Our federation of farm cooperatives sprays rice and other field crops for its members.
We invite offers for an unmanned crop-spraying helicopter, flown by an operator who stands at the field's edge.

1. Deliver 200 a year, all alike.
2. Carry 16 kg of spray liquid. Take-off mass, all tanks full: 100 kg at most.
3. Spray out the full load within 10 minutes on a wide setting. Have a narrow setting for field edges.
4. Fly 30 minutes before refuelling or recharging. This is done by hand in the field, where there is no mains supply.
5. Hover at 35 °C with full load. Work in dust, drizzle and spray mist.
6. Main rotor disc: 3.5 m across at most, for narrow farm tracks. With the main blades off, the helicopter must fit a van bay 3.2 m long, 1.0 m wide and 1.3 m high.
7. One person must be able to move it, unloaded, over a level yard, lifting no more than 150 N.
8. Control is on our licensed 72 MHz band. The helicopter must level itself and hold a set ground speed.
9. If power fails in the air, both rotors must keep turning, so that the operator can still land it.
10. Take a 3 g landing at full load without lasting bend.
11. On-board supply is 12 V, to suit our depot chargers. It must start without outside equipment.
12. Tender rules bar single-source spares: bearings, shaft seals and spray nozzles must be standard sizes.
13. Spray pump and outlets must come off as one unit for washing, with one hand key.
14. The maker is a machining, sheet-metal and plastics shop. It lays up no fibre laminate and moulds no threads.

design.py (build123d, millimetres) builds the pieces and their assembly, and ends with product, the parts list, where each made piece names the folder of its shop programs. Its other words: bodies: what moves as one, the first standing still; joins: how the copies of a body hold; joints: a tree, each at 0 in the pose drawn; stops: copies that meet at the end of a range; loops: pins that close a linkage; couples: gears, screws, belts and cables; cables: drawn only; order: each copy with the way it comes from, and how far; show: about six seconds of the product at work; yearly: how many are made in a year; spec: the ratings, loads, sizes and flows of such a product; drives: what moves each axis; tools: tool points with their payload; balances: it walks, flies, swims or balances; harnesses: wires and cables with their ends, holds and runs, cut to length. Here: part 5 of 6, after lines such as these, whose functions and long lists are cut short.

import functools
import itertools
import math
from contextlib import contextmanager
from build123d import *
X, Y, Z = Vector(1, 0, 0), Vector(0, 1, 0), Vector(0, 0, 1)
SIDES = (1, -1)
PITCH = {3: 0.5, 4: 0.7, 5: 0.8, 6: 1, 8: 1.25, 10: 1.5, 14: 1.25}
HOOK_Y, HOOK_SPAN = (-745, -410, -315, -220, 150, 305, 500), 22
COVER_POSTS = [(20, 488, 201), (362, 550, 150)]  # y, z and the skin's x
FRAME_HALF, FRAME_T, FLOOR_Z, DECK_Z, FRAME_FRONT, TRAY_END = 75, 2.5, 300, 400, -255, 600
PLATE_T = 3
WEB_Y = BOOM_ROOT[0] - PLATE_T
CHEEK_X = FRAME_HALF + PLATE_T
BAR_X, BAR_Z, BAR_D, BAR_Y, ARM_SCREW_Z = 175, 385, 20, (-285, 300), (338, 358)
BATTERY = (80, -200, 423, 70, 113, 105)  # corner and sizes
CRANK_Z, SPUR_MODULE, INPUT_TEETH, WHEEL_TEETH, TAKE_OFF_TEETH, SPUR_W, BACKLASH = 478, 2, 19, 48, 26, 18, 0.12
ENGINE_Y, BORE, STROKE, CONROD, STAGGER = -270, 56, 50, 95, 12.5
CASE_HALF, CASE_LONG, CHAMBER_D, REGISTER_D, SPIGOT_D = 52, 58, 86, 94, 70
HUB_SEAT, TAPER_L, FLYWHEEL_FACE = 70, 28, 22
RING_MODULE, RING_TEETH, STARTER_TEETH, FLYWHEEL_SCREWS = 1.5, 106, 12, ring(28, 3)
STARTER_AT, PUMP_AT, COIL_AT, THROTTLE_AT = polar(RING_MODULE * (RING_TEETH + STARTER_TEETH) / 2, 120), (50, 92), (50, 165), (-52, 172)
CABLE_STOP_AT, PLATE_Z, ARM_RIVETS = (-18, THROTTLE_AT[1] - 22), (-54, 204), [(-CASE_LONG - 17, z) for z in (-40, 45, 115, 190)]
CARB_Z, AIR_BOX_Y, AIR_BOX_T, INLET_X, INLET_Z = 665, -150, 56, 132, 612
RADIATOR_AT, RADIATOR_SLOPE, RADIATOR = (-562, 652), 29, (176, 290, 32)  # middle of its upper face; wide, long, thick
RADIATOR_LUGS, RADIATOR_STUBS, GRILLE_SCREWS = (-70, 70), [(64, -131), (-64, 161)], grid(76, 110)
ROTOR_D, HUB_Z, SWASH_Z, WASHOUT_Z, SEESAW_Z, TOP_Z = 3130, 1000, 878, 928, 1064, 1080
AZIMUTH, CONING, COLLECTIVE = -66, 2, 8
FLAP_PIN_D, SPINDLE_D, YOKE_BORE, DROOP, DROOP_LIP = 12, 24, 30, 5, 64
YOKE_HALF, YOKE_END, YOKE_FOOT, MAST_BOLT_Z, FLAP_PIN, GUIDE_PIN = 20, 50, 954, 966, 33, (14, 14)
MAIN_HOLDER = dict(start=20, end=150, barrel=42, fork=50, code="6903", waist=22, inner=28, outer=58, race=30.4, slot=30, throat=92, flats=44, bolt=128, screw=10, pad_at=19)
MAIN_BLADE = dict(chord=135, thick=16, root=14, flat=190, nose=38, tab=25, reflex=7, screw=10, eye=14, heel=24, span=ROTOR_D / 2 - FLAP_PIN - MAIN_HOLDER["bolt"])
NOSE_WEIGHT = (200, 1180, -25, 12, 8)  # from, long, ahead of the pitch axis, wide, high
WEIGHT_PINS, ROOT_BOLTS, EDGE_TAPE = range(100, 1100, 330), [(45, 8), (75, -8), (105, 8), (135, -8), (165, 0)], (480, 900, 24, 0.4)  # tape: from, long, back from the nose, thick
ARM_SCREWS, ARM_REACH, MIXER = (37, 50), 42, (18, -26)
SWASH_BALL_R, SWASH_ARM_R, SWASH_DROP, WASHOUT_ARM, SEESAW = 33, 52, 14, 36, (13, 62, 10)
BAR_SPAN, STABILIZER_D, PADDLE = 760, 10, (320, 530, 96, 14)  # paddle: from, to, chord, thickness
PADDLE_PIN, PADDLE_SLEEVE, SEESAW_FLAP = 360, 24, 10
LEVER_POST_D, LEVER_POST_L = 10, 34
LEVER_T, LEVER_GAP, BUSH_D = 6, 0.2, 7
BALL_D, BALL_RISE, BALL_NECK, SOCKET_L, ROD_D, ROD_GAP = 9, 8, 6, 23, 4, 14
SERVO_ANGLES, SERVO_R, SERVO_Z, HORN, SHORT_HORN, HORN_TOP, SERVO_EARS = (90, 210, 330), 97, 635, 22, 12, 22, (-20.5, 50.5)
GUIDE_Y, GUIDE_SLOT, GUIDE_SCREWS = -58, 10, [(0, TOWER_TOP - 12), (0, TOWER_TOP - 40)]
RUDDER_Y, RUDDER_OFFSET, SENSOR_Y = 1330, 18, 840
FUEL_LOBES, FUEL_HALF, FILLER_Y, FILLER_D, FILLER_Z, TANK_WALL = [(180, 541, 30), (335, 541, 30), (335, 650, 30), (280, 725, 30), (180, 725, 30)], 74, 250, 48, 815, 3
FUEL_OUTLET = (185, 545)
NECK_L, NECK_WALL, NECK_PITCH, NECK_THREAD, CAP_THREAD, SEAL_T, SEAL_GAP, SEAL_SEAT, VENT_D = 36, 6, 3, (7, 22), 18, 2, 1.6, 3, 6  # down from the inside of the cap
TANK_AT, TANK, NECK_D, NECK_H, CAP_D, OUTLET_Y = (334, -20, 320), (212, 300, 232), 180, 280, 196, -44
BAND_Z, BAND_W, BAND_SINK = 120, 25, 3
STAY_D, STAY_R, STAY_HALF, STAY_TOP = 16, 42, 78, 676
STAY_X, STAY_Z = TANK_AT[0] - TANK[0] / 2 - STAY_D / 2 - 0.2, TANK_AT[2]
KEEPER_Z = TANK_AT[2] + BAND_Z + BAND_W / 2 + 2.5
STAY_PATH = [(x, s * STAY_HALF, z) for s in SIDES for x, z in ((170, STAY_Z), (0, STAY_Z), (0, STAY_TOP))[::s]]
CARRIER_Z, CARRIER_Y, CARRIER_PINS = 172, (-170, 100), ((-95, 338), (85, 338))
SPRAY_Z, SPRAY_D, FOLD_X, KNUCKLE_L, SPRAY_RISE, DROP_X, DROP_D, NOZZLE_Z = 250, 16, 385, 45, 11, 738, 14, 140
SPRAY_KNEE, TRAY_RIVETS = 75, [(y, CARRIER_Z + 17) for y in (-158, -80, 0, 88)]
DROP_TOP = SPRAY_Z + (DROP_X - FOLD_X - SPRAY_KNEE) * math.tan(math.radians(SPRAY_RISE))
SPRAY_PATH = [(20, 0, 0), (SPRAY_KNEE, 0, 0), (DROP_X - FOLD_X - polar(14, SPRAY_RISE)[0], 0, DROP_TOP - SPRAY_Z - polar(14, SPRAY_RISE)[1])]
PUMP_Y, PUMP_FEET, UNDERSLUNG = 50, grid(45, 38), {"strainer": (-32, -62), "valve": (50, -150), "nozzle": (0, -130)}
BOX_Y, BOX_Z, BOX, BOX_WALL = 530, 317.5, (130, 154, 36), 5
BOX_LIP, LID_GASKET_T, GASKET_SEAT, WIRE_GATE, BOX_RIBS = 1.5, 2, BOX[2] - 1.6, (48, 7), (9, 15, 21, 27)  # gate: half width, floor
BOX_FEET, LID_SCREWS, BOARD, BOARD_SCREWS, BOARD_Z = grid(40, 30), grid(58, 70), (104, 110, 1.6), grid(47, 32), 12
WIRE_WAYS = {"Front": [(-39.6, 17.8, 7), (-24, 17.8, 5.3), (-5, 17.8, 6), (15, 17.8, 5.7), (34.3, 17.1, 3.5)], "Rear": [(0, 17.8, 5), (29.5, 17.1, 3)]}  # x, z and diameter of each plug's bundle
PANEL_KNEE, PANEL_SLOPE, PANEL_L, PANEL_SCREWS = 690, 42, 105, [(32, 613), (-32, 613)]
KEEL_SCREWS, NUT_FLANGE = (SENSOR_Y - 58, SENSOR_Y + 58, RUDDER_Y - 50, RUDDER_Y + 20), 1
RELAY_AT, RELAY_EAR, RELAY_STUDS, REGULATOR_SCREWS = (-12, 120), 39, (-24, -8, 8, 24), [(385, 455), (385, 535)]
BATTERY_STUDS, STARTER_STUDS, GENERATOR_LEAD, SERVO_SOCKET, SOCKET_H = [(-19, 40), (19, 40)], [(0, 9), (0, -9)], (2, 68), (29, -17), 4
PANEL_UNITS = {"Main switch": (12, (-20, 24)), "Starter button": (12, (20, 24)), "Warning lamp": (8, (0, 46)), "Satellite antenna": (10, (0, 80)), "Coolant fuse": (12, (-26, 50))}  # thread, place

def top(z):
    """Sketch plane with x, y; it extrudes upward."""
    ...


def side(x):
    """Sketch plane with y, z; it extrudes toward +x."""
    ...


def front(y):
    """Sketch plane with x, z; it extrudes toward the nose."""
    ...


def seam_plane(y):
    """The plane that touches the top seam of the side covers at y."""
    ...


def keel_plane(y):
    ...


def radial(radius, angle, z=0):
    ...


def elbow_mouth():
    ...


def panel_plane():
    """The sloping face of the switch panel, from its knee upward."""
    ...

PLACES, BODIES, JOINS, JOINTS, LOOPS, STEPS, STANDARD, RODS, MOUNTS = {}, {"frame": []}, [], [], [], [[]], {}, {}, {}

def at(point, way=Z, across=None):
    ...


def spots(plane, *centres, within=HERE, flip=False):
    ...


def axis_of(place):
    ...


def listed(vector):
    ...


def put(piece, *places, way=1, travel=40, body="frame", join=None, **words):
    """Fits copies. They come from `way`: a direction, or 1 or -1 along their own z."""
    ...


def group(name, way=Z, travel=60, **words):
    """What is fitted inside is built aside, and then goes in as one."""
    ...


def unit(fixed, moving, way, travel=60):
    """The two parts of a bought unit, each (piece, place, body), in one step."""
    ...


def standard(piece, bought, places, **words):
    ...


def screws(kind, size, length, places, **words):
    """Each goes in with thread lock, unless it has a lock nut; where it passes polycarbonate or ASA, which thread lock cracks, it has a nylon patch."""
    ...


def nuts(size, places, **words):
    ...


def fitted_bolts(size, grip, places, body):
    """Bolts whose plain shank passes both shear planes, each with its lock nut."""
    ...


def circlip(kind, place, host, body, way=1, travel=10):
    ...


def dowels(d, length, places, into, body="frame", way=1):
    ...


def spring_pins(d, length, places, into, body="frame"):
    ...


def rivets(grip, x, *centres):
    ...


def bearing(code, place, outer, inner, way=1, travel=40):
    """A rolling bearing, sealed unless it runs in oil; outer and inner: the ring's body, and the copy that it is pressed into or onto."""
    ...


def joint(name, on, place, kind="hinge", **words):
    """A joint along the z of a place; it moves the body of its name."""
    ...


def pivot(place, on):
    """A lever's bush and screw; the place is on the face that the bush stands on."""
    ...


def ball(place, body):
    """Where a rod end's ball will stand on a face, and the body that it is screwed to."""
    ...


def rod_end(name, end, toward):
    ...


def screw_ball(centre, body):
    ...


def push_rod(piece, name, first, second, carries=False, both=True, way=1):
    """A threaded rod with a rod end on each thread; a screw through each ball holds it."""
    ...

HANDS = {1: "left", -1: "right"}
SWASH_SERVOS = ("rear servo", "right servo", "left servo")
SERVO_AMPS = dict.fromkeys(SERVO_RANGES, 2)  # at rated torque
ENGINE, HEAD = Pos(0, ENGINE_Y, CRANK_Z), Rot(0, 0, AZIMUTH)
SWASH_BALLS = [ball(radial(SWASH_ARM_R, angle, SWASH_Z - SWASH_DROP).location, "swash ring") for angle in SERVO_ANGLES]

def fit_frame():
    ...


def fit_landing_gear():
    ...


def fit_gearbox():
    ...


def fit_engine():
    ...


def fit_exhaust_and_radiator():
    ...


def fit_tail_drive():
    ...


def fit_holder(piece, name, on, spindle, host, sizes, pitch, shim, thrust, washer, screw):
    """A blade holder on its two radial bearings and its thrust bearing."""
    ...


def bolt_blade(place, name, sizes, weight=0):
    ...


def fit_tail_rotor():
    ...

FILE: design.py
def fit_rotor_head():
    rotor, swash, level = "main rotor", HEAD * Pos(0, 0, SWASH_Z), Pos(0, 0, SWASH_Z - SWASH_DROP)
    with group("swashplate", travel=170):
        hub = put("Swash hub", swash, body="cyclic")
        cup, inner = unit(("Swash bearing seat", swash, "cyclic"), ("Swash bearing ball", swash, "collective"), Z)
        JOINS.append([cup, hub, "press"])
        put("Swash bush", swash, body="collective", join=(inner, "press"))
        with group("swash ring", -Z):
            outer = put("Swash ring", level, body="swash ring")
            bearing("6810", level * Pos(0, 0, -4), ("swash ring", outer), ("cyclic", hub), -1)
            circlip("SB 65", level * at((0, 0, -4), -Z), outer, "swash ring")
        circlip("SW 50", level * at((0, 0, -4), -Z), hub, "cyclic")
        dowels(5, 30, [level * at((0, -38, 0), -Y)], outer, "swash ring")
        upper = {angle: ball(swash * radial(SWASH_BALL_R, angle).location, "cyclic") for angle in range(0, 360, 90)}
    roller = level * Pos(0, GUIDE_Y + PLATE_T / 2, 0)
    put("Guide roller", roller * at((0, 0, 0), -Y), travel=20, body="guide roller")
    put("Swash guide", path=[[0, 0, -40], [0, -20, 0]])
    screws("Cap", 5, 12, spots(front(GUIDE_Y), *GUIDE_SCREWS))
    joint("guide roller", "frame", roller, "slide")
    joint("collective", rotor, swash, "slide")
    joint("cyclic", "collective", swash, "ball")
    LOOPS.extend({"between": ["swash ring", "cyclic"], "at": listed(level.position + Z * z), "axis": [0, 0, 1]} for z in (-3, 4))  # the two faces of the bearing
    LOOPS.append({"type": "slot", "between": ["swash ring", "guide roller"], "at": listed(roller.position), "axis": [0, 0, 1], "along": [0, 1, 0]})
    for end in SWASH_BALLS:
        screw_ball(*end)
    put("Washout slider", HEAD * Pos(0, 0, WASHOUT_Z), travel=110, body="washout slider")
    joint("washout slider", rotor, HEAD * Pos(0, 0, WASHOUT_Z), "slide")
    halves, washouts = [HEAD * Rot(0, 0, turn) for turn in (0, 180)], []
    for k, half in enumerate(halves, 1):
        arm, link, reach = f"washout arm {k}", f"washout link {k}", SWASH_BALL_R + BALL_RISE
        eye, block, (stud, _) = half * at((0, YOKE_HALF + 3, WASHOUT_Z), Y, X), half * at((-reach, 0, WASHOUT_Z), Z, -X), upper[180 * k % 360]
        with group(link, axis_of(stud), 8):
            put("Washout link", block, body=link)
            put("Washout rod", half * Pos(-reach, 0, SWASH_Z + ROD_GAP), way=-1, travel=14, body=link)
            rod_end(link, (stud, "cyclic"), block.position)
        screw_ball(stud, "cyclic")
        put("Washout arm", eye * Pos(0, 0, LEVER_GAP), travel=12, body=arm)
        pivot(eye, "washout slider")
        pivot(eye * Pos(-reach, 0, 0), link)
        washouts.append(ball(eye * Pos(WASHOUT_ARM, 0, LEVER_GAP + LEVER_T), arm))
        joint(arm, "washout slider", eye * Pos(0, 0, 3))
        joint(link, arm, eye * Pos(-reach, 0, 3))
        LOOPS.append({"type": "ball", "between": [link, "cyclic"], "at": listed(stud.position), "axis": listed(axis_of(stud))})
    RODS["Washout rod"] = WASHOUT_Z + 5 - SWASH_Z - ROD_GAP
    with group("yoke", travel=110):
        yoke = put("Yoke", HEAD * Pos(0, 0, HUB_Z), body=rotor)
        dowels(4, 50, [HEAD * at((*GUIDE_PIN, YOKE_FOOT + 10), -Z)], yoke, rotor)
        put("Seesaw buffer", HEAD * Pos(0, 0, HUB_Z + 38), travel=50, body=rotor, join=(yoke, "glue"))
    fitted_bolts(10, 2 * YOKE_HALF, [HEAD * at((0, YOKE_HALF, MAST_BOLT_Z), Y)], rotor)
    seesaw = HEAD * Pos(0, 0, SEESAW_Z)
    with group("stabilizer"):
        block = put("Seesaw", seesaw, body="seesaw")
        put("Seesaw bush", *[seesaw * at((0, s * (SEESAW[1] - 10), 0), Y * s) for s in SIDES], body="seesaw", join=(block, "press"))
    joint("seesaw", rotor, seesaw * at((0, 0, 0), X), range=[-SEESAW_FLAP, SEESAW_FLAP], holds_by="load")
    joint("paddle pitch", "seesaw", seesaw * at((0, 0, 0), Y))
    holders, coned = [], Pos(FLAP_PIN, 0, HUB_Z) * Rot(0, -CONING, 0) * at((0, 0, 0), X, Z)
    for k, half in enumerate(halves, 1):
        flap, hinge = f"main blade {k} flap", half * at((FLAP_PIN, 0, HUB_Z), -Y)
        pivot(half * at((SEESAW[0], 0, SEESAW_Z), X), "seesaw")
        put("Flap damper", half * at((YOKE_END - 9, 0, HUB_Z), X), body=rotor, join=(yoke, "press"))
        with group(flap, axis_of(half * coned)):
            put("Flap bush", hinge, body=flap, join=(put("Spindle", half * coned, body=flap), "press"))
        joint(flap, rotor, hinge, range=[-CONING - DROOP, 3], holds_by="load")
        pin = put("Flap pin", hinge, travel=50, body=rotor, join=(yoke, "press"))
        standard("E-clip", "DIN6799 8", [half * at((FLAP_PIN, s * YOKE_HALF, HUB_Z), Y * s, -Z) for s in SIDES], way=Z, travel=16, body=rotor, join=(pin, "snap"))
    for k, half in enumerate(halves):
        pitch, mixer = f"main blade {k + 1} pitch", f"mixing arm {k + 1}"
        place = fit_holder("Blade holder", pitch, f"main blade {k + 1} flap", half * coned, f"Spindle-{k + 1}", MAIN_HOLDER, COLLECTIVE, "Thrust shim", "Thrust bearing", ("Spindle washer", 5), 25)
        put("Pitch arm", place, way=place.y_axis.direction, body=pitch)
        screws("Cap", 5, 16, [place * at((0, MAIN_HOLDER["pad_at"] + 9, z), Y) for z in ARM_SCREWS], body=pitch)
        eye = place * at((0, ARM_REACH, -FLAP_PIN), Y, Z)
        put("Mixing arm", eye * Pos(0, 0, LEVER_GAP), body=mixer)
        pivot(eye, pitch)
        joint(mixer, pitch, eye * Pos(0, 0, 3))
        near, far = [ball(eye * Pos(x, 0, LEVER_GAP + LEVER_T), mixer) for x in MIXER]
        push_rod("Pitch rod", f"pitch link {k + 1}", upper[(270 + 180 * k) % 360], near)
        push_rod("Seesaw rod", f"seesaw link {k + 1}", ball(half * at((-SEESAW[0], 16 - SEESAW[1], SEESAW_Z), -X), "seesaw"), far)
        holders.append((pitch, place))
    bar = put("Stabilizer bar", seesaw * at((0, 0, 0), Y, X), travel=460, body="paddle pitch")
    for k, half in enumerate(halves):  # the levers follow the seesaw rods, whose screws their posts cover
        lever = half * at((0, SEESAW[1] + LEVER_GAP, SEESAW_Z), Y, X)
        put("Stabilizer lever", lever, travel=330, body="paddle pitch")
        spring_pins(3, 20, [lever * at((0, 10, 5), -Y)], bar, "paddle pitch")
        put("Paddle", half * at((0, PADDLE[0], SEESAW_Z), Y, -X), travel=70, body="paddle pitch", join=(bar, "glue"))
        spring_pins(3, PADDLE[3], [half * Pos(0, PADDLE_PIN, SEESAW_Z - PADDLE[3] / 2)], bar, "paddle pitch")
        push_rod("Stabilizer rod", f"stabilizer link {k + 1}", washouts[k], ball(lever * at((WASHOUT_ARM, 0, -LEVER_POST_L), -Z), "paddle pitch"), way=-1)
    return holders


def fit_cover_post(piece, s, y, z, _):
    put(piece, at((s * CHEEK_X, y, z), X * s))
    screws("Button", 5, 12, [at((s * FRAME_HALF, y, z), X * -s)])


def fit_cap(kind, place):
    with group(f"{kind} cap {len(PLACES.get(f'{kind} cap', ())) + 1}".lower()):
        cap = put(f"{kind} cap", place)
        put(f"{kind} cap seal", place * Pos(0, 0, -SEAL_T), way=-1, join=(cap, "press"))
        put("Breather", place * Pos(0, 0, 3), join=(cap, "press"))


def fit_tank_and_electrics():
    filler, outlet = Pos(0, FILLER_Y, FILLER_Z), spots(side(-FUEL_HALF), FUEL_OUTLET, flip=True)
    with group("fuel tank", travel=150):
        tank = put("Fuel tank")
        put("Fuel neck", filler, join=(tank, "weld"))  # hot plate
    with group("switch panel"):
        put("Switch panel")
        for piece, (size, place) in PANEL_UNITS.items():
            put(piece, *spots(panel_plane(), place))
            standard(f"Thin nut M{size}", f"ISO4035 M{size}x0.75", spots(panel_plane().offset(-2), place, flip=True), travel=18)
    screws("Button", 4, 8, spots(front(WEB_Y - 2), *PANEL_SCREWS), travel=60)
    cock = put("Fuel cock", *outlet, travel=14, join=(put("Fuel grommet", *outlet, travel=10, join=(tank, "press")), "press"))
    put("Fuel pickup", join=(cock, "press"), in_place="threaded")
    put("Fuel strap", *[side(s * 36).location for s in SIDES], join=(tank, "Pedestal-2", "tie"), in_place="tied")  # stretched round and hooked
    fit_cap("Fuel", filler)
    x, y, z, wide, long, _ = BATTERY
    battery = put("Battery", Pos(x + wide / 2, y + long / 2, z), way=X, travel=90)
    put("Battery strap", side(x + wide / 2).location, join=(battery, "Battery shelf-1", "tie"), in_place="tied")  # stretched round and hooked
    put("Regulator", at((CHEEK_X, REGULATOR_SCREWS[0][0], sum(z for _, z in REGULATOR_SCREWS) / 2), X, Z))
    screws("Button", 6, 10, spots(side(CHEEK_X + 3), *REGULATOR_SCREWS))
    box = Pos(0, BOX_Y, BOX_Z)
    with group("controller", Y, 160):
        case = put("Controller box", box)
        put("Controller damper", *spots(top(0), *BOX_FEET, within=box, flip=True), travel=8)
        put("Board spacer", *spots(top(BOX_WALL), *BOARD_SCREWS, within=box))
        put("Controller board", box * Pos(0, 0, BOARD_Z))
        screws("Button", 3, 6, spots(top(BOARD_Z + BOARD[2]), *BOARD_SCREWS, within=box))
    screws("Button", 4, 8, spots(top(FLOOR_Z), *[(x, BOX_Y + y) for x, y in BOX_FEET], flip=True))
    put("Heading sensor", keel_plane(SENSOR_Y).offset(NUT_FLANGE).location)
    screws("Button", 4, 12, [keel_plane(y).offset(NUT_FLANGE + 3).location for y in KEEL_SCREWS[:2]])
    for which, s in zip(WIRE_WAYS, (-1, 1)):
        put(f"{which} wire seal", box * Pos(0, s * (BOX[1] - BOX_WALL) / 2, 0), join=(case, "glue"), path=[[0, 0, 28], [160, 0, 0]])
    with group("controller lid", path=[[0, 0, 4], [160, 0, 0]]):
        lid = put("Controller lid", box * Pos(0, 0, BOX[2]))
        put("Lid gasket", box * Pos(0, 0, BOX[2] - LID_GASKET_T), way=-1, join=(lid, "glue"))
        put("Radio receiver", box * Pos(0, 10, BOX[2] + 2), join=(lid, "glue"))  # foam tape
    screws("Button", 4, 12, spots(top(BOX[2] + 2), *LID_SCREWS, within=box))


def fit_covers():
    for s, hand in HANDS.items():
        cover = put(f"{hand.title()} cover", way=X * s, travel=260)
        for k, (y, z, skin) in enumerate(COVER_POSTS):
            post = f"{('Front', 'Rear')[k]} cover post-{1 + (s < 0)}"
            put("Cover grommet", at((s * skin, y, z), X * s), travel=20, join=(cover, post, "press"))
    for y in HOOK_Y:
        seam = seam_plane(y)
        hook = put("Cover hook", seam.location, travel=15)
        for s, hand in HANDS.items():
            put("Hook button", *spots(seam.offset(3), (s * HOOK_SPAN, 0)), travel=15, join=(hook, f"{hand.title()} cover-1", "press"))  # the barbs on its stem hold it


def fit_sprayer():
    folds = {s: [Pos(s * FOLD_X, 0, SPRAY_Z) * at((0, 0, 0), Z * -e, X * e) for e in (-s, s)] for s in SIDES}
    with group("pump carrier", -Z, 60):
        put("Pump tray")
        plates = [put("Carrier side", Pos(s * (FRAME_HALF + PLATE_T / 2) - PLATE_T / 2, 0, 0), way=X * s) for s in SIDES]
        for s in SIDES:
            rivets(2 * PLATE_T, s * CHEEK_X, *TRAY_RIVETS)
        tube = put("Cross tube", at((SPRAY_PATH[0][0] - FOLD_X, 0, SPRAY_Z), X), travel=480, join=(*plates, "weld"))  # TIG
        for s in SIDES:
            put("Boom knuckle", folds[s][0], way=X * s, join=(tube, "weld"))
        put("Spray pump", Pos(0, PUMP_Y, CARRIER_Z + PLATE_T), way=Y, travel=110)
        screws("Button", 5, 10, spots(top(CARRIER_Z), *[(x, PUMP_Y + y) for x, y in PUMP_FEET], flip=True))
        put("Relief valve", at((44, PUMP_Y - 38, CARRIER_Z + PLATE_T + 30), -Y), travel=12)
        for piece, (x, y) in zip(("Strainer", "Nozzle valve", "Centre nozzle"), UNDERSLUNG.values()):
            put(piece, *spots(top(CARRIER_Z), (x, y), flip=True))
            screws("Button", 5, 10, spots(top(CARRIER_Z + PLATE_T), (x - 14, y), (x + 14, y)))
    for s, hand in HANDS.items():
        name, hinge, outward = f"{hand} boom fold", Pos(s * FOLD_X, 0, SPRAY_Z), Rot(0, 0, 90 - 90 * s)
        put("Carrier damper", *spots(side(s * CHEEK_X), CARRIER_PINS[0], flip=s < 0), travel=14, join=("Frame channel-1", "press"))
        screws("Cap", 5, 10, spots(side(s * CHEEK_X), CARRIER_PINS[1], flip=s < 0))
        spring = standard("Wave washer M6", "DIN137 M6", [hinge * Pos(0, 0, -0.25)], way=s, travel=14)
        with group(f"{hand} spray boom", Z * s, 14):
            knuckle = put("Boom knuckle", folds[s][1], body=name)
            boom = put("Spray boom", hinge * outward, way=X * s, body=name, join=(knuckle, "weld"))
            corner = put("Boom elbow", Pos(s * DROP_X, 0, DROP_TOP) * outward * elbow_mouth().location, body=name, join=(boom, "weld"))
            drop = put("Nozzle drop", Pos(s * DROP_X, 0, NOZZLE_Z), way=-1, body=name, join=(corner, "weld"))
            put("Side nozzle", Pos(s * DROP_X, 0, NOZZLE_Z) * outward, way=-1, body=name, join=(drop, "glue"))
        screws("Cap", 6, 30, [hinge * Pos(0, 0, 11)])
        nuts(6, [hinge * at((0, 0, -11), -Z)])
        joint(name, "frame", hinge * at((0, 0, 0), Z * s), range=[0, 90], holds_by=[spring, knuckle])
        with group(f"{hand} tank stay", X * s):
            stay = put("Tank stay", Pos(s * STAY_X, TANK_AT[1], 0) * outward)
            spring_pins(4, 24, [at((s * (STAY_X + STAY_D / 2), TANK_AT[1] + e * STAY_HALF, KEEPER_Z), X * -s) for e in SIDES], stay)
        put("Stay plug", *[at((s * (STAY_X + x), TANK_AT[1] + y, z), X * s) for x, y, z in (STAY_PATH[0], STAY_PATH[-1])], travel=14, join=(stay, "press"))
        screws("Sunk", 4, 25, [at((s * (STAY_X + STAY_D / 2), TANK_AT[1] + e * STAY_HALF, BAR_Z), X * s) for e in SIDES])
        place = Pos(s * TANK_AT[0], *TANK_AT[1:]) * outward
        with group(f"{hand} tank", travel=300):
            tank, outlet = put("Chemical tank", place), spots(top(0), (0, OUTLET_Y), within=place, flip=True)
            put("Tank neck", place * Pos(0, 0, NECK_H), join=(tank, "weld"))  # hot plate
            put("Tank joint", *outlet, travel=14, join=(put("Tank grommet", *outlet, join=(tank, "press")), "press"))
            fit_cap("Tank", place * Pos(0, 0, NECK_H))
        put("Tank band", place * Pos(0, 0, BAND_Z), join=(tank, stay, "tie"), in_place="tied")  # drawn tight by its buckle, which is left off


def fit_blades(holders):
    thick, slot = MAIN_BLADE["root"], MAIN_HOLDER["slot"]
    for name, place in holders:
        root = place * at((-thick / 2, 0, MAIN_HOLDER["bolt"]), X, Z)
        with group(f"{name} blade", axis_of(place)):
            blade = put("Main blade", root, body=name)
            put("Nose weight", root * Pos(NOSE_WEIGHT[0], NOSE_WEIGHT[2], NOSE_WEIGHT[4] / 2), way=-1, body=name, join=(blade, "glue"))
            pins = [root * at((NOSE_WEIGHT[0] + x, 31.5 - MAIN_BLADE["nose"], NOSE_WEIGHT[4] / 2), -Y) for x in WEIGHT_PINS]
            standard("Dowel 4x30", "ISO2338 4x30", pins, travel=38, join=(blade, "glue"), body=name)
            put("Edge tape", root, way=-root.y_axis.direction, body=name, join=(blade, "glue"))
            upper = put("Root plate", root * Pos(0, 0, thick), body=name, join=(blade, "glue"))
            lower = put("Root plate", root * Pos(0, 0, (thick - slot) / 2), way=-1, body=name, join=(blade, "glue"))
            put("Blade bush", root * Pos(0, 0, thick / 2), body=name, join=(upper, lower, "press"))
            fitted_bolts(6, slot, spots(top((thick + slot) / 2), *ROOT_BOLTS, within=root), name)
        bolt_blade(place, name, MAIN_HOLDER)


fit_frame()
fit_landing_gear()
fit_gearbox()
fit_engine()
fit_exhaust_and_radiator()
fit_tail_drive()
fit_tail_rotor()
HOLDERS = fit_rotor_head()
fit_tank_and_electrics()
fit_covers()
fit_sprayer()
fit_blades(HOLDERS)


def place_of(copy):
    piece, number = copy.rsplit("-", 1)
    return PLACES[piece][int(number) - 1]


def point_on(copy, point):
    return listed((place_of(copy) * Pos(*point)).position)


def way_on(copy, way):
    return listed(Vector(point_on(copy, way)) - place_of(copy).position)


def end(copy, by, point, out, row=None, **words):
    """A harness's end on a unit; point, out and row are in the unit's own frame."""
    return {"on": copy, "by": by, "at": point_on(copy, point), "out": way_on(copy, out), **({"row": way_on(copy, row)} if row else {}), **words}


def lugs(copy, studs, z, out):
    pins = {pin: point_on(copy, (*stud, z)) for pin, stud in zip("12", studs)}
    return end(copy, "ring M5", (Vector(*studs[0], z) + Vector(*studs[1], z)) / 2, out, Z * math.copysign(1, z), pins=pins)


def on_board(ref):
    return {"board": "Controller board-1", "ref": ref}


def on_servo(name):
    return end(BODIES[name][0].replace("arm", "case"), "Superseal 3", (SERVO_SOCKET[0], 15, SERVO_SOCKET[1]), Y, X, keyed="by the length of its branch")


def ties(d, *names):
    """Ties on the named mounts, round a bundle d across."""
    return {name: {"tie": MOUNTS[name], "at": point_on(MOUNTS[name], (0, 0, 6.2 + d / 2)), "along": way_on(MOUNTS[name], X)} for name in names}


def hold(point, along, tie=None):
    return {"at": listed(point), "along": listed(along), **({"tie": tie} if tie else {})}


def sleeved(*via):
    return {"via": list(via), "cover": "braid"}


def servo_wires(name, plug, plus, minus, signal):
    net, amps = name.split()[0].upper(), SERVO_AMPS[name]
    return [[f"V_{net}", f"{plug}.{plus}", f"{name}.1", "AWG20 red", amps], ["GND", f"{plug}.{minus}", f"{name}.2", "AWG20 black", amps],
            [net, f"{plug}.{signal}", f"{name}.3", "AWG22 white", 0.01]]


def line(name, after, kind, d, first, last, via, holds=None):
    """One hose or cable from unit to unit."""
    return {"name": name, "after": after, "ends": {"a": first, "b": last}, "holds": holds or {}, "runs": [["a", *via, "b"]], "cables": [{"kind": kind, "d": d, "from": "a", "to": "b"}]}


def heavy_leads(name, net, first, last, via, holds):
    return {"name": name, "after": WIRED, "ends": {"a": first, "b": last}, "holds": holds, "runs": [["a", *via, "b"]],
            "wires": [[net, "a.1", "b.1", "6 mm2 red silicone", 30], ["GND", "a.2", "b.2", "6 mm2 black silicone", 30]]}


def boom_hose(s, k, port, *lead_in):
    """Runs under the cross tube, loops under the fold, spans the boom, and goes down the drop."""
    under, rising = SPRAY_Z - SPRAY_D / 2 - 4.2, (X * s).rotate(Axis.Y, -s * SPRAY_RISE)
    holds = {"inner": hold((s * 190, 0, under), X, "Cross tube-1"), "outer": hold((s * 280, 0, under), X, "Cross tube-1"),
             "boom": hold(Vector(s * (FOLD_X + SPRAY_KNEE), 0, under - 0.3) + rising * 40, rising, f"Spray boom-{k}"),
             "drop": hold((s * (DROP_X - DROP_D / 2 - 4.2), 0, 205), Z, f"Nozzle drop-{k}")}
    via = [*lead_in, "inner", 91, "outer", 228, [s * FOLD_X, 4, 222], "boom", 256, [s * (DROP_X - 56), 0, 252], "drop", 65]
    return line(f"{HANDS[s].title()} boom hose", PLUMBED, "white PU hose 8x5", 8, port, end(f"Side nozzle-{k}", "fitting", (-16, 0, 0), Z), via, holds)


# Rails. BAT: battery 12 V 6 Ah, charged at 14.4 V by the 150 W flywheel generator through the regulator, behind the relay's 25 A fuse. The starter takes 30 A through the relay.
# +12V, 10 A in the mean and 17.3 A with everything at its rating, which the battery tops up: behind the main switch; with it off, starter, ignition, servos and pump are dead. +5V, 0.5 A and +3V3, 0.1 A: converters on the board.
# Each branch has its own fuse on the board: each servo 5 A, ignition 5 A, sprayer 6.3 A, lamp 1 A, converters 1 A. The coolant pump's, 3 A, is on the switch panel. A jammed pump or a chafed lead opens only its own.
# Swashplate servos: J2, main harness. Throttle servo, ignition and the coolant pump's return: J3, main harness. Lamp (Q4) and satellite receiver: J5, main harness.
# The flywheel's pickup times the ignition unit, which sparks while Q3 holds its run input low and gives the engine's speed to the board.
# Spray pump (Q5) and nozzle valve (Q1, Q2): J4, sprayer harness. Rudder servo and heading sensor: J6, tail harness, which also holds both aerial leads. Radio receiver: J7.
WIRED, LID_ON, PLUMBED, RELAY, VALVE = "Heading sensor-1", "@controller lid", "Tank band-2", "Starter relay-1", "Nozzle valve-1"
MAIN_HARNESS = {
    "name": "Main", "after": "Engine buffer-2",
    "ends": {**{ref: on_board(ref) for ref in ("J1", "J2", "J3", "J5")}, **{name: on_servo(name) for name in (*SWASH_SERVOS, "throttle servo")},
             "relay": end(RELAY, "Mega-Fit 2x3", (0, 17 + SOCKET_H, 16), Y, X), "regulator": end("Regulator-1", "Superseal 4", (0, 25, 10), Y, X),
             "switch": end("Main switch-1", "solder", (0, 0, -16), -Z, X, pitch=6), "button": end("Starter button-1", "solder", (0, 0, -16), -Z, X, pitch=6),
             "lamp": end("Warning lamp-1", "solder", (0, 0, -12), -Z, X, pitch=4), "satellite": end("Satellite antenna-1", "JST GH 4", (0, 0, -10), -Z, X),
             "ignition": end("Ignition unit-1", "Superseal 6", (26 + SOCKET_H, -8, -24), X, Z),
             "coolant pump": end("Water pump-1", "Superseal 2", (23 + SOCKET_H, 0, -32), X, Y),
             "generator": end("Generator stator-1", "lead", (*GENERATOR_LEAD, -5), -Z, X, pitch=2.6),
             "fuse": end("Coolant fuse-1", "solder", (0, 0, -16), -Z, X, pitch=6)},
    "holds": {**ties(13.5, "deck 1", "deck 2"), **ties(8.5, "deck 3", "deck 4", "engine plate 1", "engine plate 2", "bracket 1", "bracket 2"), **ties(5, "left cheek 1", "right cheek 1"),
              "tray": hold((12, 405, 345), Y), "rear": hold((48, 325, 420), Y), "middle": hold((54, 205, 414), Y), "mast": hold((54, 60, 414), Y), "fore": hold((57, -125, 413), Y),
              "panel": hold((20, 392, 640), Z), "engine": hold((82, -316, 535), Z), "intake": hold((30, -312, 607), X)},
    "runs": [["J1", 90, "tray"], ["J2", 70, "tray"], ["J3", 65, "tray"], ["J5", 75, "tray"],
             sleeved("tray", 120, [28, 368, 385], "rear", 37, "deck 1", 86, "middle", 76, "deck 2", 71, "mast", 122, "deck 3", 67, "fore"),
             sleeved("fore", 67, "deck 4", 165, [60, -280, 412], "engine plate 1", 48, "engine plate 2", 31, "engine"),
             sleeved("rear", 140, [58, 390, 440], "bracket 1", 101, "bracket 2", 80, "panel"),
             ["panel", 60, "switch"], ["panel", 80, "button"], ["panel", 85, "lamp"], ["panel", 80, "fuse"], ["panel", 110, [6, 362, 700], "satellite"],
             sleeved("rear", 130, [56, 345, 445], [66, 316, 478], "regulator"), ["middle", 110, [20, 212, 420], "relay"],
             sleeved("mast", 220, [36, 82, 460], [-5, 114, 540], "rear servo"),
             sleeved("mast", 130, [70, 0, 436], "left cheek 1", 130, "left servo"),
             sleeved("mast", 210, [0, 10, 440], [-72, -12, 446], "right cheek 1", 135, "right servo"),
             ["engine", 75, [116, -300, 556], "coolant pump"], ["engine", 130, [104, -316, 590], [120, -310, 626], "ignition"],
             sleeved("engine", 120, [80, -316, 596], "intake"), ["intake", 55, "throttle servo"], ["intake", 90, [4, -303, 580], "generator"]],
    "wires": [["BAT", "relay.1", "switch.1", "2 mm2 red silicone", 17.3], ["+12V", "switch.2", "J1.2", "2 mm2 brown silicone", 16], ["GND", "relay.4", "J1.1", "2 mm2 black silicone", 17.3],
              ["BAT", "relay.2", "regulator.3", "2 mm2 red silicone", 10.4], ["GND", "relay.5", "regulator.4", "2 mm2 black silicone", 10.4],
              ["+12V", "switch.2", "button.1", "2 mm2 brown silicone", 4.3], ["+12V", "button.1", "fuse.1", "2 mm2 brown silicone", 1.3], ["START", "button.2", "relay.6", "AWG16 blue silicone", 3],
              ["AC1", "generator.1", "regulator.1", "AWG16 yellow silicone", 10.4], ["AC2", "generator.2", "regulator.2", "AWG16 yellow silicone", 10.4],
              ["PICKUP", "generator.3", "ignition.4", "AWG20 green", 0.01], ["PICKUP_RETURN", "generator.4", "ignition.5", "AWG20 white", 0.01],
              *servo_wires("rear servo", "J2", 6, 1, 4), *servo_wires("right servo", "J2", 7, 2, 9), *servo_wires("left servo", "J2", 8, 3, 10), *servo_wires("throttle servo", "J3", 5, 1, 4),
              ["V_ENGINE", "J3.6", "ignition.1", "AWG20 red", 1], ["V_COOLANT", "fuse.2", "coolant pump.1", "AWG20 red", 1.3],
              ["GND", "J3.2", "ignition.2", "AWG20 black", 1], ["IGNITION", "J3.7", "ignition.3", "AWG22 orange", 0.01], ["SPEED", "ignition.6", "J3.8", "AWG22 green", 0.01],
              ["GND", "J3.3", "coolant pump.2", "AWG20 black", 1.3],
              *[[net, f"J5.{k}", f"satellite.{k}", f"AWG26 {colour}", 0.05] for k, (net, colour) in enumerate((("+5V", "pink"), ("GND", "black"), ("GPS_TX", "white"), ("GPS_RX", "grey")), 1)],
              ["V_LAMP", "J5.5", "lamp.1", "AWG22 red", 0.04], ["LAMP", "J5.6", "lamp.2", "AWG22 violet", 0.04]]}
for label, words in MAIN_HARNESS["ends"].items():  # it is laid on the bare frame, tied as its mounts come, and plugged in when the units stand
    words["after"] = "Lock nut M4-8" if label == "throttle servo" else WIRED
for label, words in MAIN_HARNESS["holds"].items():
    if label.startswith(("engine plate", "bracket")):
        words["after"] = "@engine plate" if label.startswith("engine") else "@boom bracket"
TAIL_HARNESS = {
    "name": "Tail", "after": WIRED,
    "ends": {"J6": on_board("J6"), "rudder servo": on_servo("rudder servo"), "sensor": end("Heading sensor-1", "Superseal 4", (-48, 0, 32), -X, Y),
             **{f"input {k}": end("Radio receiver-1", "SMA", (s * 10, 25, 12), Y, keyed="either aerial fits either input", after=LID_ON) for k, s in enumerate(SIDES, 1)},
             "aerial 1": end("Whip aerial-1", "lead", (0, -8, 14), -Y), "aerial 2": end("Whip aerial-2", "lead", (-8, 0, 28), -X)},
    "holds": {**ties(7.2, *[name for name in MOUNTS if name.startswith("keel")]),
              "root": hold((0, 645, 385), Vector(0, 2, 1)), "front": hold((0, 720, 402), Y), "servo": hold((0, 1235, 430), Y), "tip": hold((30, 1730, 436), Y)},
    "runs": [["J6", 80, "root"], ["input 1", 75, "root"], ["input 2", 75, "root"],
             sleeved("root", 52, "keel 1", 30, "front", 268, [36, 785, 416], [36, 895, 420], "keel 2", 121, "keel 3", 121, "keel 4", 36, "servo", 184, [-24, 1280, 440], [-24, 1345, 444],
                     "keel 5", 126, "keel 6", 126, "keel 7", 100, "tip"),
             ["front", 60, "sensor"], sleeved("servo", 115, [4, 1262, 395], [6, 1285, 372], "rudder servo"), ["tip", 128, [56, 1768, 442], [66, 1796, 474], "aerial 1"], ["tip", 80, [30, 1772, 432], "aerial 2"]],
    "wires": [*servo_wires("rudder servo", "J6", 5, 2, 1), ["+5V", "J6.6", "sensor.1", "AWG22 pink", 0.03], ["GND", "J6.3", "sensor.2", "AWG22 black", 0.03],
              ["HEADING_TX", "J6.7", "sensor.3", "AWG22 white", 0.01], ["HEADING_RX", "J6.8", "sensor.4", "AWG22 grey", 0.01]],
    "cables": [{"kind": "coax RG316", "d": 2.5, "from": f"input {k}", "to": f"aerial {k}"} for k in (1, 2)]}
RECEIVER_HARNESS = {
    "name": "Receiver", "after": WIRED, "ends": {"J7": on_board("J7"), "radio": end("Radio receiver-1", "SL 3", (35, 12, 12), X, Y, after=LID_ON)},
    "runs": [["J7", 145, [29.5, 612, 334], [40, 624, 352], [58, 585, 368], "radio"]],
    "wires": [["+5V", "J7.1", "radio.1", "AWG24 pink", 0.04], ["GND", "J7.2", "radio.2", "AWG24 black", 0.04], ["RADIO", "J7.3", "radio.3", "AWG24 white", 0.01]]}
SPRAYER_HARNESS = {
    "name": "Sprayer", "after": WIRED,
    "ends": {"J4": on_board("J4"), "pump": end("Spray pump-1", "Superseal 2", (-40, 28 + SOCKET_H, 36), Y, X, after=PLUMBED),
             "valve": end(VALVE, "Superseal 3", (20, 0, 12), X, Y, after=PLUMBED)},
    "holds": {**ties(6, "floor 1", "floor 2"), **ties(5, "floor 3", "floor 4"), "fork": hold((-24, 150, 286), Y)},
    "runs": [sleeved("J4", 220, [-26, 410, 322], [-16, 345, 302], "floor 1", 88, [-24, 215, 286], "floor 2", 32, "fork", 102, "floor 3", 139, "floor 4", 205, [76, -110, 262], [112, -146, 196], "valve"),
             sleeved("fork", 100, [-34, 134, 240], "pump")],
    "wires": [["V_SPRAY", "J4.1", "pump.1", "AWG20 red", 4.2], ["PUMP", "J4.6", "pump.2", "AWG20 blue", 4.2], ["V_SPRAY", "J4.2", "valve.1", "AWG20 red", 0.6],
              ["SIDES", "J4.4", "valve.2", "AWG20 green", 0.3], ["CENTRE", "J4.5", "valve.3", "AWG20 yellow", 0.3]]}
HARNESSES = [
    MAIN_HARNESS, TAIL_HARNESS, RECEIVER_HARNESS, SPRAYER_HARNESS,
    heavy_leads("Battery leads", "BATTERY", lugs("Battery-1", BATTERY_STUDS, BATTERY[5], Y), lugs(RELAY, [(x, 0) for x in RELAY_STUDS[2:]], 32, -Y),
                [76, "left cheek 2", 235, [86, -30, 436], [50, 0, 430]], ties(11, "left cheek 2")),
    heavy_leads("Starter leads", "STARTER", lugs(RELAY, [(x, 0) for x in RELAY_STUDS[:2]], 32, -Y), lugs("Starter-1", STARTER_STUDS, -95, -X),
                [145, "deck 5", 122, "deck 6", 220, [-84, -196, 450], [-94, -218, 525]], ties(11, "deck 5", "deck 6")),
    *[line(f"{HANDS[s].title()} plug lead", WIRED, "silicone ignition cable", 7, end("Ignition unit-1", "lead", (30 * s, 18, -16), X * s), end(f"Spark plug-{k}", "mould", (-9, 0, 44), -X),
           [330 - 45 * s, [s * 120, -312, 676], [s * 172, ENGINE_Y + s * STAGGER, 580]]) for k, s in enumerate(SIDES, 1)],
    line("Fuel hose", WIRED, "black NBR hose 8x5", 8, end("Fuel cock-1", "fitting", (-10, 0, 13), -X, fitted_in_place=True), end("Carburettor-1", "fitting", (-25, 28, -30), -X),
         [168, "post", 346, [-112, -120, 545], [-92, -206, 612]], {"post": {"by": "Hose clip-1", **hold(point_on("Hose clip-1", (0, 0, 13)), Y)}}),
    line("Pulse hose", "Reed case-1", "black NBR hose 7x4", 7, end("Reed case-1", "fitting", (0, 30, 30), Y), end("Carburettor-1", "fitting", (25, 28, -30), X, after=WIRED), [165, [24, -200, 570], [62, -208, 606]]),
    *[line(f"{HANDS[s].title()} tank hose", PLUMBED, "black PVC hose 10x7", 10, end(f"Tank joint-{k}", "fitting", (0, 0, 20), Z), end("Strainer-1", "fitting", (20 * s, 0, 13), X * s),
           [418 + 22 * s, [s * 270, TANK_AT[1] + s * OUTLET_Y, 186]]) for k, s in enumerate(SIDES, 1)],
    line("Suction hose", PLUMBED, "black PVC hose 10x7", 10, end("Strainer-1", "fitting", (0, -16, 13), -Y), end("Spray pump-1", "fitting", (16, 38, 30), Y), [320, [-36, 100, 142], [-10, 156, 172]]),
    line("Pressure hose", PLUMBED, "black PU hose 8x5", 8, end("Spray pump-1", "fitting", (44, 38, 30), Y), end(VALVE, "fitting", (0, -16, 35), -Y), [385, [47, 146, 171], [50, 100, 136]]),
    line("Bypass hose", PLUMBED, "black PU hose 8x5", 8, end("Relief valve-1", "fitting", (0, 0, 34), Z), end("Spray pump-1", "fitting", (16, -38, 30), -Y), [285, [22, -92, 205]]),
    line("Centre hose", PLUMBED, "black PU hose 8x5", 8, end(VALVE, "fitting", (6, 16, 35), Y), end("Centre nozzle-1", "fitting", (0, 16, 11), Y), [215, [28, -218, 149]]),
    boom_hose(1, 1, end(VALVE, "fitting", (20, 0, 35), X), 260, [128, -110, 165], [132, -36, 220]),
    boom_hose(-1, 2, end(VALVE, "fitting", (-20, 2, 35), -X), 345, [-70, -148, 140], [-124, -40, 215])]
HORN_Y, HORN_Z = ENGINE_Y - CASE_LONG - HORN_TOP, CRANK_Z + CABLE_STOP_AT[1]
CABLES = [{"d": 4, "finish": "black plastic", "through": [  # the throttle's Bowden cable
    ["throttle servo", [THROTTLE_AT[0] + 5, HORN_Y, HORN_Z], [1, 0, 0]], ["frame", [CABLE_STOP_AT[0] + 8, HORN_Y, HORN_Z], [1, 0, 0]], ["frame", [18, HORN_Y, HORN_Z + 38], [0, 0, 1]],
    ["frame", [18, ENGINE_Y - 40, CARB_Z + 37.5], [0, 1, 0]], ["throttle", [18, ENGINE_Y + 46, CARB_Z + 37.5], [0, 1, 0]]]}]


# ---------------------------------------------------------------- pieces
ALLOY, STRONG_ALLOY, SHEET_ALLOY, CAST_ALLOY = "aluminium 6061-T6", "aluminium 7075-T6", "aluminium 5052-H32", "aluminium A356"
TOUGH_STEEL, GEAR_STEEL, STAINLESS, RED = "alloy steel 42CrMo4", "case-hardening steel 16MnCr5", "stainless steel 304", "#e0302c plastic"


def thread(male, size, start, end, pitch=None):
    return {"male": male, "d": size, "pitch": pitch or PITCH[size], "from": listed(start), "to": listed(end)}


def tapped(size, plane, depth, *centres):
    return [thread(False, size, plane.from_local_coords((*c, 0)), plane.from_local_coords((*c, depth))) for c in centres]


def bushing(size):
    return [thread(True, size, (0, 0, 0), (0, 0, -10), 0.75)]


def neck_thread(male, size):
    return [thread(male, size, (0, 0, -NECK_THREAD[0]), (0, 0, -(NECK_THREAD[1] if male else CAP_THREAD)), NECK_PITCH)]


def made(material, finish, **words):
    return {"material": material, "finish": finish, **words}


def bought(name, finish, grams, **words):
    return {"bought": name, "finish": finish, "grams": grams, **words}


MADE = {
    "Left cover": made("ASA", "white plastic"),
    "Right cover": made("ASA", "white plastic"),
    "Left tail cover": made("ASA", RED),
    "Right tail cover": made("ASA", RED),
    "Tail boom": made(SHEET_ALLOY, "white paint"),
    "Radiator grille": made("ASA", "black plastic"),
    "Cover hook": made("rubber EPDM", "black rubber"),
    "Lid gasket": made("rubber EPDM", "black rubber"),
    "Front wire seal": made("rubber EPDM", "black rubber"),
    "Rear wire seal": made("rubber EPDM", "black rubber"),
    "Front cover post": made(ALLOY, "aluminium"),
    "Rear cover post": made(ALLOY, "aluminium"),
    "Tail cover spacer": made(ALLOY, "aluminium"),
    "Cover pillar": made(ALLOY, "aluminium"),
    "Frame channel": made(SHEET_ALLOY, "black anodised"),
    "Frame floor": made(SHEET_ALLOY, "black anodised"),
    "Pedestal": made(SHEET_ALLOY, "black anodised"),
    "Cross web": made(SHEET_ALLOY, "black anodised"),
    "Brace": made(SHEET_ALLOY, "black anodised"),
    "Battery shelf": made(SHEET_ALLOY, "black anodised"),
    "Engine plate": made(SHEET_ALLOY, "black anodised"),
    "Servo deck": made(SHEET_ALLOY, "black anodised"),
    "Swash guide": made(SHEET_ALLOY, "black anodised"),
    "Rudder bracket": made(SHEET_ALLOY, "black anodised"),
    "Aerial bracket": made(SHEET_ALLOY, "black anodised"),
    "Pump tray": made(SHEET_ALLOY, "black anodised"),
    "Carrier side": made(SHEET_ALLOY, "black anodised"),
    "Radiator arm": made(SHEET_ALLOY, "black anodised"),
    "Controller lid": made(SHEET_ALLOY, "black anodised"),
    "Switch panel": made(SHEET_ALLOY, "black anodised"),
    "Stone guard": made(SHEET_ALLOY, "black paint"),
    "Boom bracket": made(SHEET_ALLOY, "aluminium"),
    "Belt shim": made(SHEET_ALLOY, "aluminium"),
    "Frame bulkhead": made(ALLOY, "aluminium"),
    "Bar arm": made(ALLOY, "aluminium"),
    "Tank bar": made(ALLOY, "aluminium"),
    "Stay bracket": made(ALLOY, "aluminium"),
    "Root bulkhead": made(ALLOY, "aluminium"),
    "Tail bulkhead": made(ALLOY, "aluminium"),
    "Clutch housing": made(ALLOY, "aluminium"),
    "Crankcase half": made(ALLOY, "aluminium"),
    "Intermediate case": made(ALLOY, "aluminium"),
    "Input quill": made(ALLOY, "aluminium"),
    "Bearing cap": made(ALLOY, "aluminium"),
    "Leaf": made(STRONG_ALLOY, "white paint"),
    "Runner": made(ALLOY, "#d9b36c paint"),
    "Wheel lug": made(ALLOY, "#d9b36c paint"),
    "Runner saddle": made(ALLOY, "black anodised"),
    "Tail case": made(ALLOY, "black anodised"),
    "Shift ring": made(ALLOY, "black anodised"),
    "Cross tube": made(ALLOY, "black anodised"),
    "Boom knuckle": made(ALLOY, "black anodised"),
    "Boom elbow": made(ALLOY, "black anodised"),
    "Nozzle drop": made(ALLOY, "black anodised"),
    "Controller box": made(ALLOY, "black anodised"),
    "Tank stay": made(ALLOY, "#e8dcc8 paint"),
    "Spray boom": made(ALLOY, "#e8dcc8 paint"),
    "Wheel": made("PA6", "black plastic"),
    "Air inlet": made("acetal (POM)", "black plastic"),
    "Guide roller": made("acetal (POM)", "black plastic"),
    "Aerial block": made("acetal (POM)", "black plastic"),
    "Pivot bush": made("phosphor bronze", "bronze"),
    "Pitch sleeve": made("phosphor bronze", "bronze"),
    "Gear case": made(CAST_ALLOY, "aluminium"),
    "Mast tower": made(CAST_ALLOY, "aluminium"),
    "Cylinder": made(CAST_ALLOY, "aluminium"),
    "Cylinder head": made(CAST_ALLOY, "aluminium"),
    "Piston": made(CAST_ALLOY, "aluminium"),
    "Mast": made("hardened shaft steel", "blackened steel"),
    "Drive shaft": made("hardened shaft steel", "blackened steel"),
    "Stabilizer bar": made("hardened shaft steel", "blackened steel"),
    "Layshaft": made(TOUGH_STEEL, "steel"),
    "Crank half": made(TOUGH_STEEL, "steel"),
    "Blade bush": made(TOUGH_STEEL, "steel"),
    "Tail blade bush": made(TOUGH_STEEL, "steel"),
    "Centre web": made(TOUGH_STEEL, "steel"),
    "Spindle": made(TOUGH_STEEL, "steel"),
    "Quill shaft": made(TOUGH_STEEL, "steel"),
    "Cross shaft": made(TOUGH_STEEL, "steel"),
    "Tail shaft": made(TOUGH_STEEL, "steel"),
    "Tail hub": made(TOUGH_STEEL, "steel"),
    "Starter gear": made(TOUGH_STEEL, "steel"),
    "Clutch drum": made(TOUGH_STEEL, "steel"),

    "Clutch spider": made(TOUGH_STEEL, "steel"),
    "Clutch shoe": made(TOUGH_STEEL, "steel"),
    "Mast collar": made(TOUGH_STEEL, "steel"),
    "Spur wheel": made(GEAR_STEEL, "steel"),
    "Input shaft": made(GEAR_STEEL, "steel"),
    "Take-off shaft": made(GEAR_STEEL, "steel"),
    "Crank pin": made(GEAR_STEEL, "steel"),
    "Connecting rod": made(GEAR_STEEL, "steel"),
    "Thrust shim": made(STAINLESS, "stainless steel"),
    "Tail thrust shim": made(STAINLESS, "stainless steel"),
    "Tail counterweight": made(STAINLESS, "stainless steel"),
    "Head gasket": made("copper", "copper"),
    "Exhaust gasket": made("copper", "copper"),
    "Muffler baffle": made(STAINLESS, "stainless steel"),
    "Muffler hanger": made(STAINLESS, "#2b2b2b paint"),
    "Exhaust flange": made(STAINLESS, "#2b2b2b paint"),
    "Left exhaust pipe": made(STAINLESS, "#2b2b2b paint"),
    "Right exhaust pipe": made(STAINLESS, "#2b2b2b paint"),
    "Muffler shell": made(STAINLESS, "#2b2b2b paint"),
    "Muffler end": made(STAINLESS, "#2b2b2b paint"),
    "Tail pipe": made(STAINLESS, "#2b2b2b paint"),
    "Air cleaner": made("HDPE", "black plastic"),
    "Fuel cap": made("HDPE", "black plastic", threads=neck_thread(False, FILLER_D)),
    "Fuel tank": made("HDPE", "#eeeadc plastic"),
    "Fuel neck": made("HDPE", "#eeeadc plastic", threads=neck_thread(True, FILLER_D)),
    "Chemical tank": made("HDPE", "#ecd3ac plastic"),
    "Tank neck": made("HDPE", "#ecd3ac plastic", threads=neck_thread(True, NECK_D)),
    "Tank cap": made("PP", RED, threads=neck_thread(False, NECK_D)),
    "Fuel cap seal": made("rubber NBR", "black rubber"),
    "Tank cap seal": made("rubber NBR", "black rubber"),
    "Yoke": made(STRONG_ALLOY, "black anodised"),
    "Blade holder": made(STRONG_ALLOY, "black anodised"),
    "Tail holder": made(STRONG_ALLOY, "black anodised"),
    "Pitch arm": made(STRONG_ALLOY, "black anodised"),
    "Mixing arm": made(STRONG_ALLOY, "black anodised"),
    "Washout arm": made(STRONG_ALLOY, "black anodised"),
    "Washout link": made(STRONG_ALLOY, "black anodised"),
    "Washout slider": made(STRONG_ALLOY, "black anodised"),
    "Swash ring": made(STRONG_ALLOY, "black anodised"),
    "Swash hub": made(STRONG_ALLOY, "black anodised"),
    "Seesaw": made(STRONG_ALLOY, "black anodised"),
    "Stabilizer lever": made(STRONG_ALLOY, "black anodised"),
    "Crosshead": made(STRONG_ALLOY, "black anodised"),
    "Bell crank": made(STRONG_ALLOY, "black anodised"),
    "Root plate": made(ALLOY, "white paint"),
    "Main blade": made("ash", "white paint"),
    "Nose weight": made("brass C360", "white paint"),
    "Tail blade": made("phenolic laminate", "dark grey paint"),
    "Paddle": made("bakelite", "black plastic"),
    "Servo rod": made(STAINLESS, "stainless steel"),
    "Pitch rod": made(STAINLESS, "stainless steel"),
    "Seesaw rod": made(STAINLESS, "stainless steel"),
    "Stabilizer rod": made(STAINLESS, "stainless steel"),
    "Washout rod": made(STAINLESS, "stainless steel"),
    "Tail pitch rod": made(STAINLESS, "stainless steel"),
    "Shift rod": made(STAINLESS, "stainless steel"),
    "Rudder rod": made(STAINLESS, "stainless steel"),
    "Controller board": made("FR4", "green"),
}
BOUGHT = {
    "Crown wheel": bought("ground spiral bevel gear, module 3, 45 teeth, case-hardened", "steel", 1500, material="steel"),
    "Bevel pinion": bought("ground spiral bevel pinion, module 3, 15 teeth, case-hardened", "steel", 160, material="steel"),
    "Mitre gear": bought("hardened mitre gear, module 2, 20 teeth", "steel", 70, material="steel"),
    "Pulley": bought("toothed pulley HTD 30-5M-15, flanged", "aluminium", 75),
    "Tail belt": bought("toothed belt HTD 2940-5M-15", "black rubber", 170, material="rubber"),
    "Shaft coupling": bought("flexible clamp coupling 12 x 12, 12 N m", "aluminium", 35),
    "Freewheel": bought("sprag freewheel CSK20PP, 20x47x14, keyed in both rings, 50 N m, 100 at peak", "steel", 110),
    "Input seal": bought("shaft seal 25x35x5 FKM", "black rubber", 5, material="rubber FKM"),
    "Take-off seal": bought("shaft seal 12x22x7 NBR", "black rubber", 3, material="rubber NBR"),
    "Crank seal": bought("shaft seal 20x35x7 FKM", "black rubber", 8, material="rubber FKM"),
    "Oil plug": bought("knurled oil filler plug M10 with breather", "black plastic", 5, threads=[thread(True, 10, (0, 0, 0), (0, 0, -9))]),
    "Screw plug": bought("socket screw plug M10 with bonded seal", "zinc steel", 7, threads=[thread(True, 10, (0, 0, 0), (0, 0, -8))]),
    "Pinion washer": bought("wide washer 5.3x20x2", "steel", 4),
    "Flywheel washer": bought("hardened washer DIN 6340 8.4x23x4", "steel", 11),
    "Tail washer": bought("wide washer DIN 9021 5.3x15x1.2", "steel", 1.5),
    "Spindle washer": bought("hardened washer 10.5x28x5", "steel", 21),
    "Tail spindle washer": bought("hardened washer 5.3x20x3", "steel", 7),
    "Thrust bearing": bought("needle thrust bearing AXK 1730 with two LS races, 17x30x7.5, 39 kN static", "steel", 25),
    "Tail thrust bearing": bought("needle thrust bearing AXK 0821 with two LS races, 8x21x7.5, 19 kN static", "steel", 14),
    "Big-end bearing": bought("crank-pin needle cage bearing KZK 20x26x14", "steel", 15),
    "Small-end bearing": bought("piston-pin needle cage bearing KBK 14x18x13", "steel", 7),
    "Piston pin": bought("piston pin 14 x 48, hardened and ground", "steel", 34),
    "Piston pin clip": bought("internal circlip DIN 472 14x1", "blackened steel", 0.5, material="spring steel", flexible=True),
    "Piston ring": bought("piston ring 56 x 1.5, a split spring ring notched for its peg", "steel", 4, material="spring steel", flexible=True),
    "Cable stop": bought("cable stop pillar, tapped M5", "steel", 15, threads=tapped(5, top(0), 10, (0, 0))),
    "Clutch lining": bought("woven friction lining 3 mm, cut to length", "brown plastic", 8),
    "Disc spring stack": bought("8 disc springs DIN 2093 A 12.5x6.2x0.7 in series, free 8, fitted 6.4", "steel", 4, material="spring steel"),
    "Shoulder screw": bought("shoulder screw ISO 7379 6x10, M5", "steel", 6, threads=[thread(True, 5, (0, 0, 0), (0, 0, -9.5))]),
    "Spark plug": bought("spark plug M14 x 1.25, reach 12.7, with its cap", "black plastic", 75, threads=[thread(True, 14, (0, 0, 0), (0, 0, -12.7))]),
    "Hose barb": bought("press-in hose barb 10", "brass", 7),
    "Reed case": bought("reed valve with its intake case and pulse nipple", "aluminium", 420),
    "Carburettor": bought("float carburettor 26 with pulse fuel pump", "aluminium", 480),
    "Throttle": bought("float carburettor 26 with pulse fuel pump", "steel", 30),
    "Air filter": bought("foam air filter disc 44 x 8", "dark grey foam", 1, material="foam"),
    "Generator stator": bought("flywheel generator stator 12 V 150 W with ignition pickup", "copper", 290),
    "Generator rotor": bought("flywheel generator magnet rotor 96, taper bore 20, 1:10", "steel", 900, threads=tapped(6, top(FLYWHEEL_FACE), -8, *FLYWHEEL_SCREWS)),
    "Starter": bought("starter motor 12 V 350 W with Bendix pinion, module 1.5, 12 teeth", "black paint", 1000, threads=tapped(5, top(0), -10, (19, 0), (-19, 0))),
    "Water pump": bought("coolant pump 12 V 15 W", "black plastic", 300, threads=tapped(5, top(0), -10, (19, 0), (-19, 0))),
    "Ignition unit": bought("CDI ignition unit 12 V with twin-lead coil, pickup input, run input and speed output", "black plastic", 380, threads=tapped(5, top(0), -10, (19, 0), (-19, 0))),
    "Radiator": bought("brazed aluminium radiator 176 x 290 x 32 with cap and recovery tank", "black paint", 1300, threads=tapped(5, top(0), -9, *GRILLE_SCREWS) + [
        t for s in SIDES for t in tapped(5, side(s * RADIATOR[0] / 2), -9 * s, *[(y, -RADIATOR[2] / 2) for y in RADIATOR_LUGS])]),
    "Engine buffer": bought("silicone buffer 25 x 26 with M6 stud", "black rubber", 25, material="silicone", threads=[thread(True, 6, (0, 0, 0), (0, 0, -12))]),
    "Servo case": bought("sealed servo 12 V, 5 N m, with potentiometer", "black plastic", 190),
    "Servo arm": bought("sealed servo 12 V, 5 N m, with potentiometer", "aluminium", 12, threads=tapped(4, top(HORN_TOP), -6, (HORN, 0), (SHORT_HORN, 0))),
    "Rod end ball": bought("rod end M4, female, with long-necked ball", "steel", 3),
    "Rod end": bought("rod end M4, female, with long-necked ball", "blackened steel", 8, threads=tapped(4, top(SOCKET_L), -12, (0, 0))),
    "Swash bearing seat": bought("spherical plain bearing GE30, PTFE lined", "steel", 75),
    "Swash bearing ball": bought("spherical plain bearing GE30, PTFE lined", "steel", 75),
    "Swash bush": bought("oil-filled sintered bronze bush ISO 2795 25x30x30", "bronze", 42),
    "Seesaw bush": bought("PTFE-lined wrapped bush 10x12x10", "bronze", 2),
    "Seesaw buffer": bought("rubber buffer strip 12 x 12", "black rubber", 7, material="rubber NR"),
    "Wheel bush": bought("PTFE-lined wrapped bush 8x10x10", "bronze", 2),
    "Wheel axle": bought("shoulder screw ISO 7379 8x16, M6", "steel", 14, threads=[thread(True, 6, (0, 0, 0), (0, 0, -11))]),
    "Flap pin": bought("hinge pin 12 x 46 with two ring grooves, hardened and ground", "steel", 40, material="bearing steel 100Cr6"),
    "Flap bush": bought("steel bush lined with PTFE fabric 12x14x20", "steel", 6),
    "Edge tape": bought("polyurethane erosion tape 60 x 0.4, cut to length", "white plastic", 24, material="TPU"),
    "Guard grip": bought("rubber hand grip for flat bar 26 x 4", "black rubber", 90, material="rubber EPDM"),
    "Flap damper": bought("rubber damper ring 24x30x8, 90 Shore A", "black rubber", 2, material="rubber NBR"),
    "Whip aerial": bought("whip aerial 72 MHz with dust boot, M6 stud", "white plastic", 35, threads=[thread(True, 6, (0, 0, 0), (0, 0, -11))]),
    "Battery": bought("sealed lead battery 12 V 6 Ah", "black plastic", 2100),
    "Battery strap": bought("rubber strap 20 x 2", "black rubber", 20, material="rubber EPDM"),
    "Fuel strap": bought("rubber strap 16 x 2", "black rubber", 30, material="rubber NBR"),
    "Tank band": bought("polyester webbing strap 25 x 2 with cam buckle, 2.5 kN", "#dcc298 fabric", 55, material="fabric"),
    "Fuel cock": bought("push-in fuel outlet with filter", "black plastic", 20),
    "Fuel pickup": bought("fuel pickup hose 5 x 3.5 with weighted strainer", "black rubber", 8, material="rubber FKM"),
    "Fuel grommet": bought("rubber tank bushing 8 x 12", "black rubber", 1, material="rubber NBR"),
    "Tank grommet": bought("rubber tank bushing 15 x 20", "black rubber", 3, material="rubber FKM"),
    "Intake grommet": bought("rubber grommet 34 x 40", "black rubber", 6, material="rubber NBR"),
    "Breather": bought("rubber two-way vent valve that lets air in, and vapour out above 3 kPa, hole 6", "black rubber", 0.5, material="rubber FKM"),
    "Regulator": bought("rectifier regulator 14.4 V 12 A", "aluminium", 180),
    "Starter relay": bought("starter relay 12 V 100 A with earth bar and 25 A main fuse", "black plastic", 140),
    "Heading sensor": bought("magnetic heading sensor 5 V, serial", "black plastic", 200),
    "Radio receiver": bought("radio receiver 72 MHz, two aerial inputs, 5 V", "black plastic", 60),
    "Main switch": bought("sealed toggle switch 12 V 30 A", "black plastic", 25, threads=bushing(12)),
    "Starter button": bought("sealed push button 12 V 5 A", "green plastic", 12, threads=bushing(12)),
    "Warning lamp": bought("LED warning lamp 12 V", "orange plastic", 6, threads=bushing(8)),
    "Coolant fuse": bought("sealed panel fuse holder M12 with 3 A fuse", "black plastic", 12, threads=bushing(12)),
    "Satellite antenna": bought("satellite receiver with antenna, 5 V, serial", "black plastic", 70, threads=bushing(10)),
    "Controller damper": bought("rubber bobbin 15 x 15, M4 stud and socket", "black rubber", 7, threads=[thread(True, 4, (0, 0, 0), (0, 0, -5)), thread(False, 4, (0, 0, 15), (0, 0, 8))]),
    "Board spacer": bought("spacer M3 x 7, male and female", "brass", 1.5, threads=[thread(True, 3, (0, 0, 0), (0, 0, -5)), thread(False, 3, (0, 0, 7), (0, 0, 1.5))]),
    "Deck grommet": bought("rubber grommet 44 x 50", "black rubber", 8, material="rubber EPDM"),
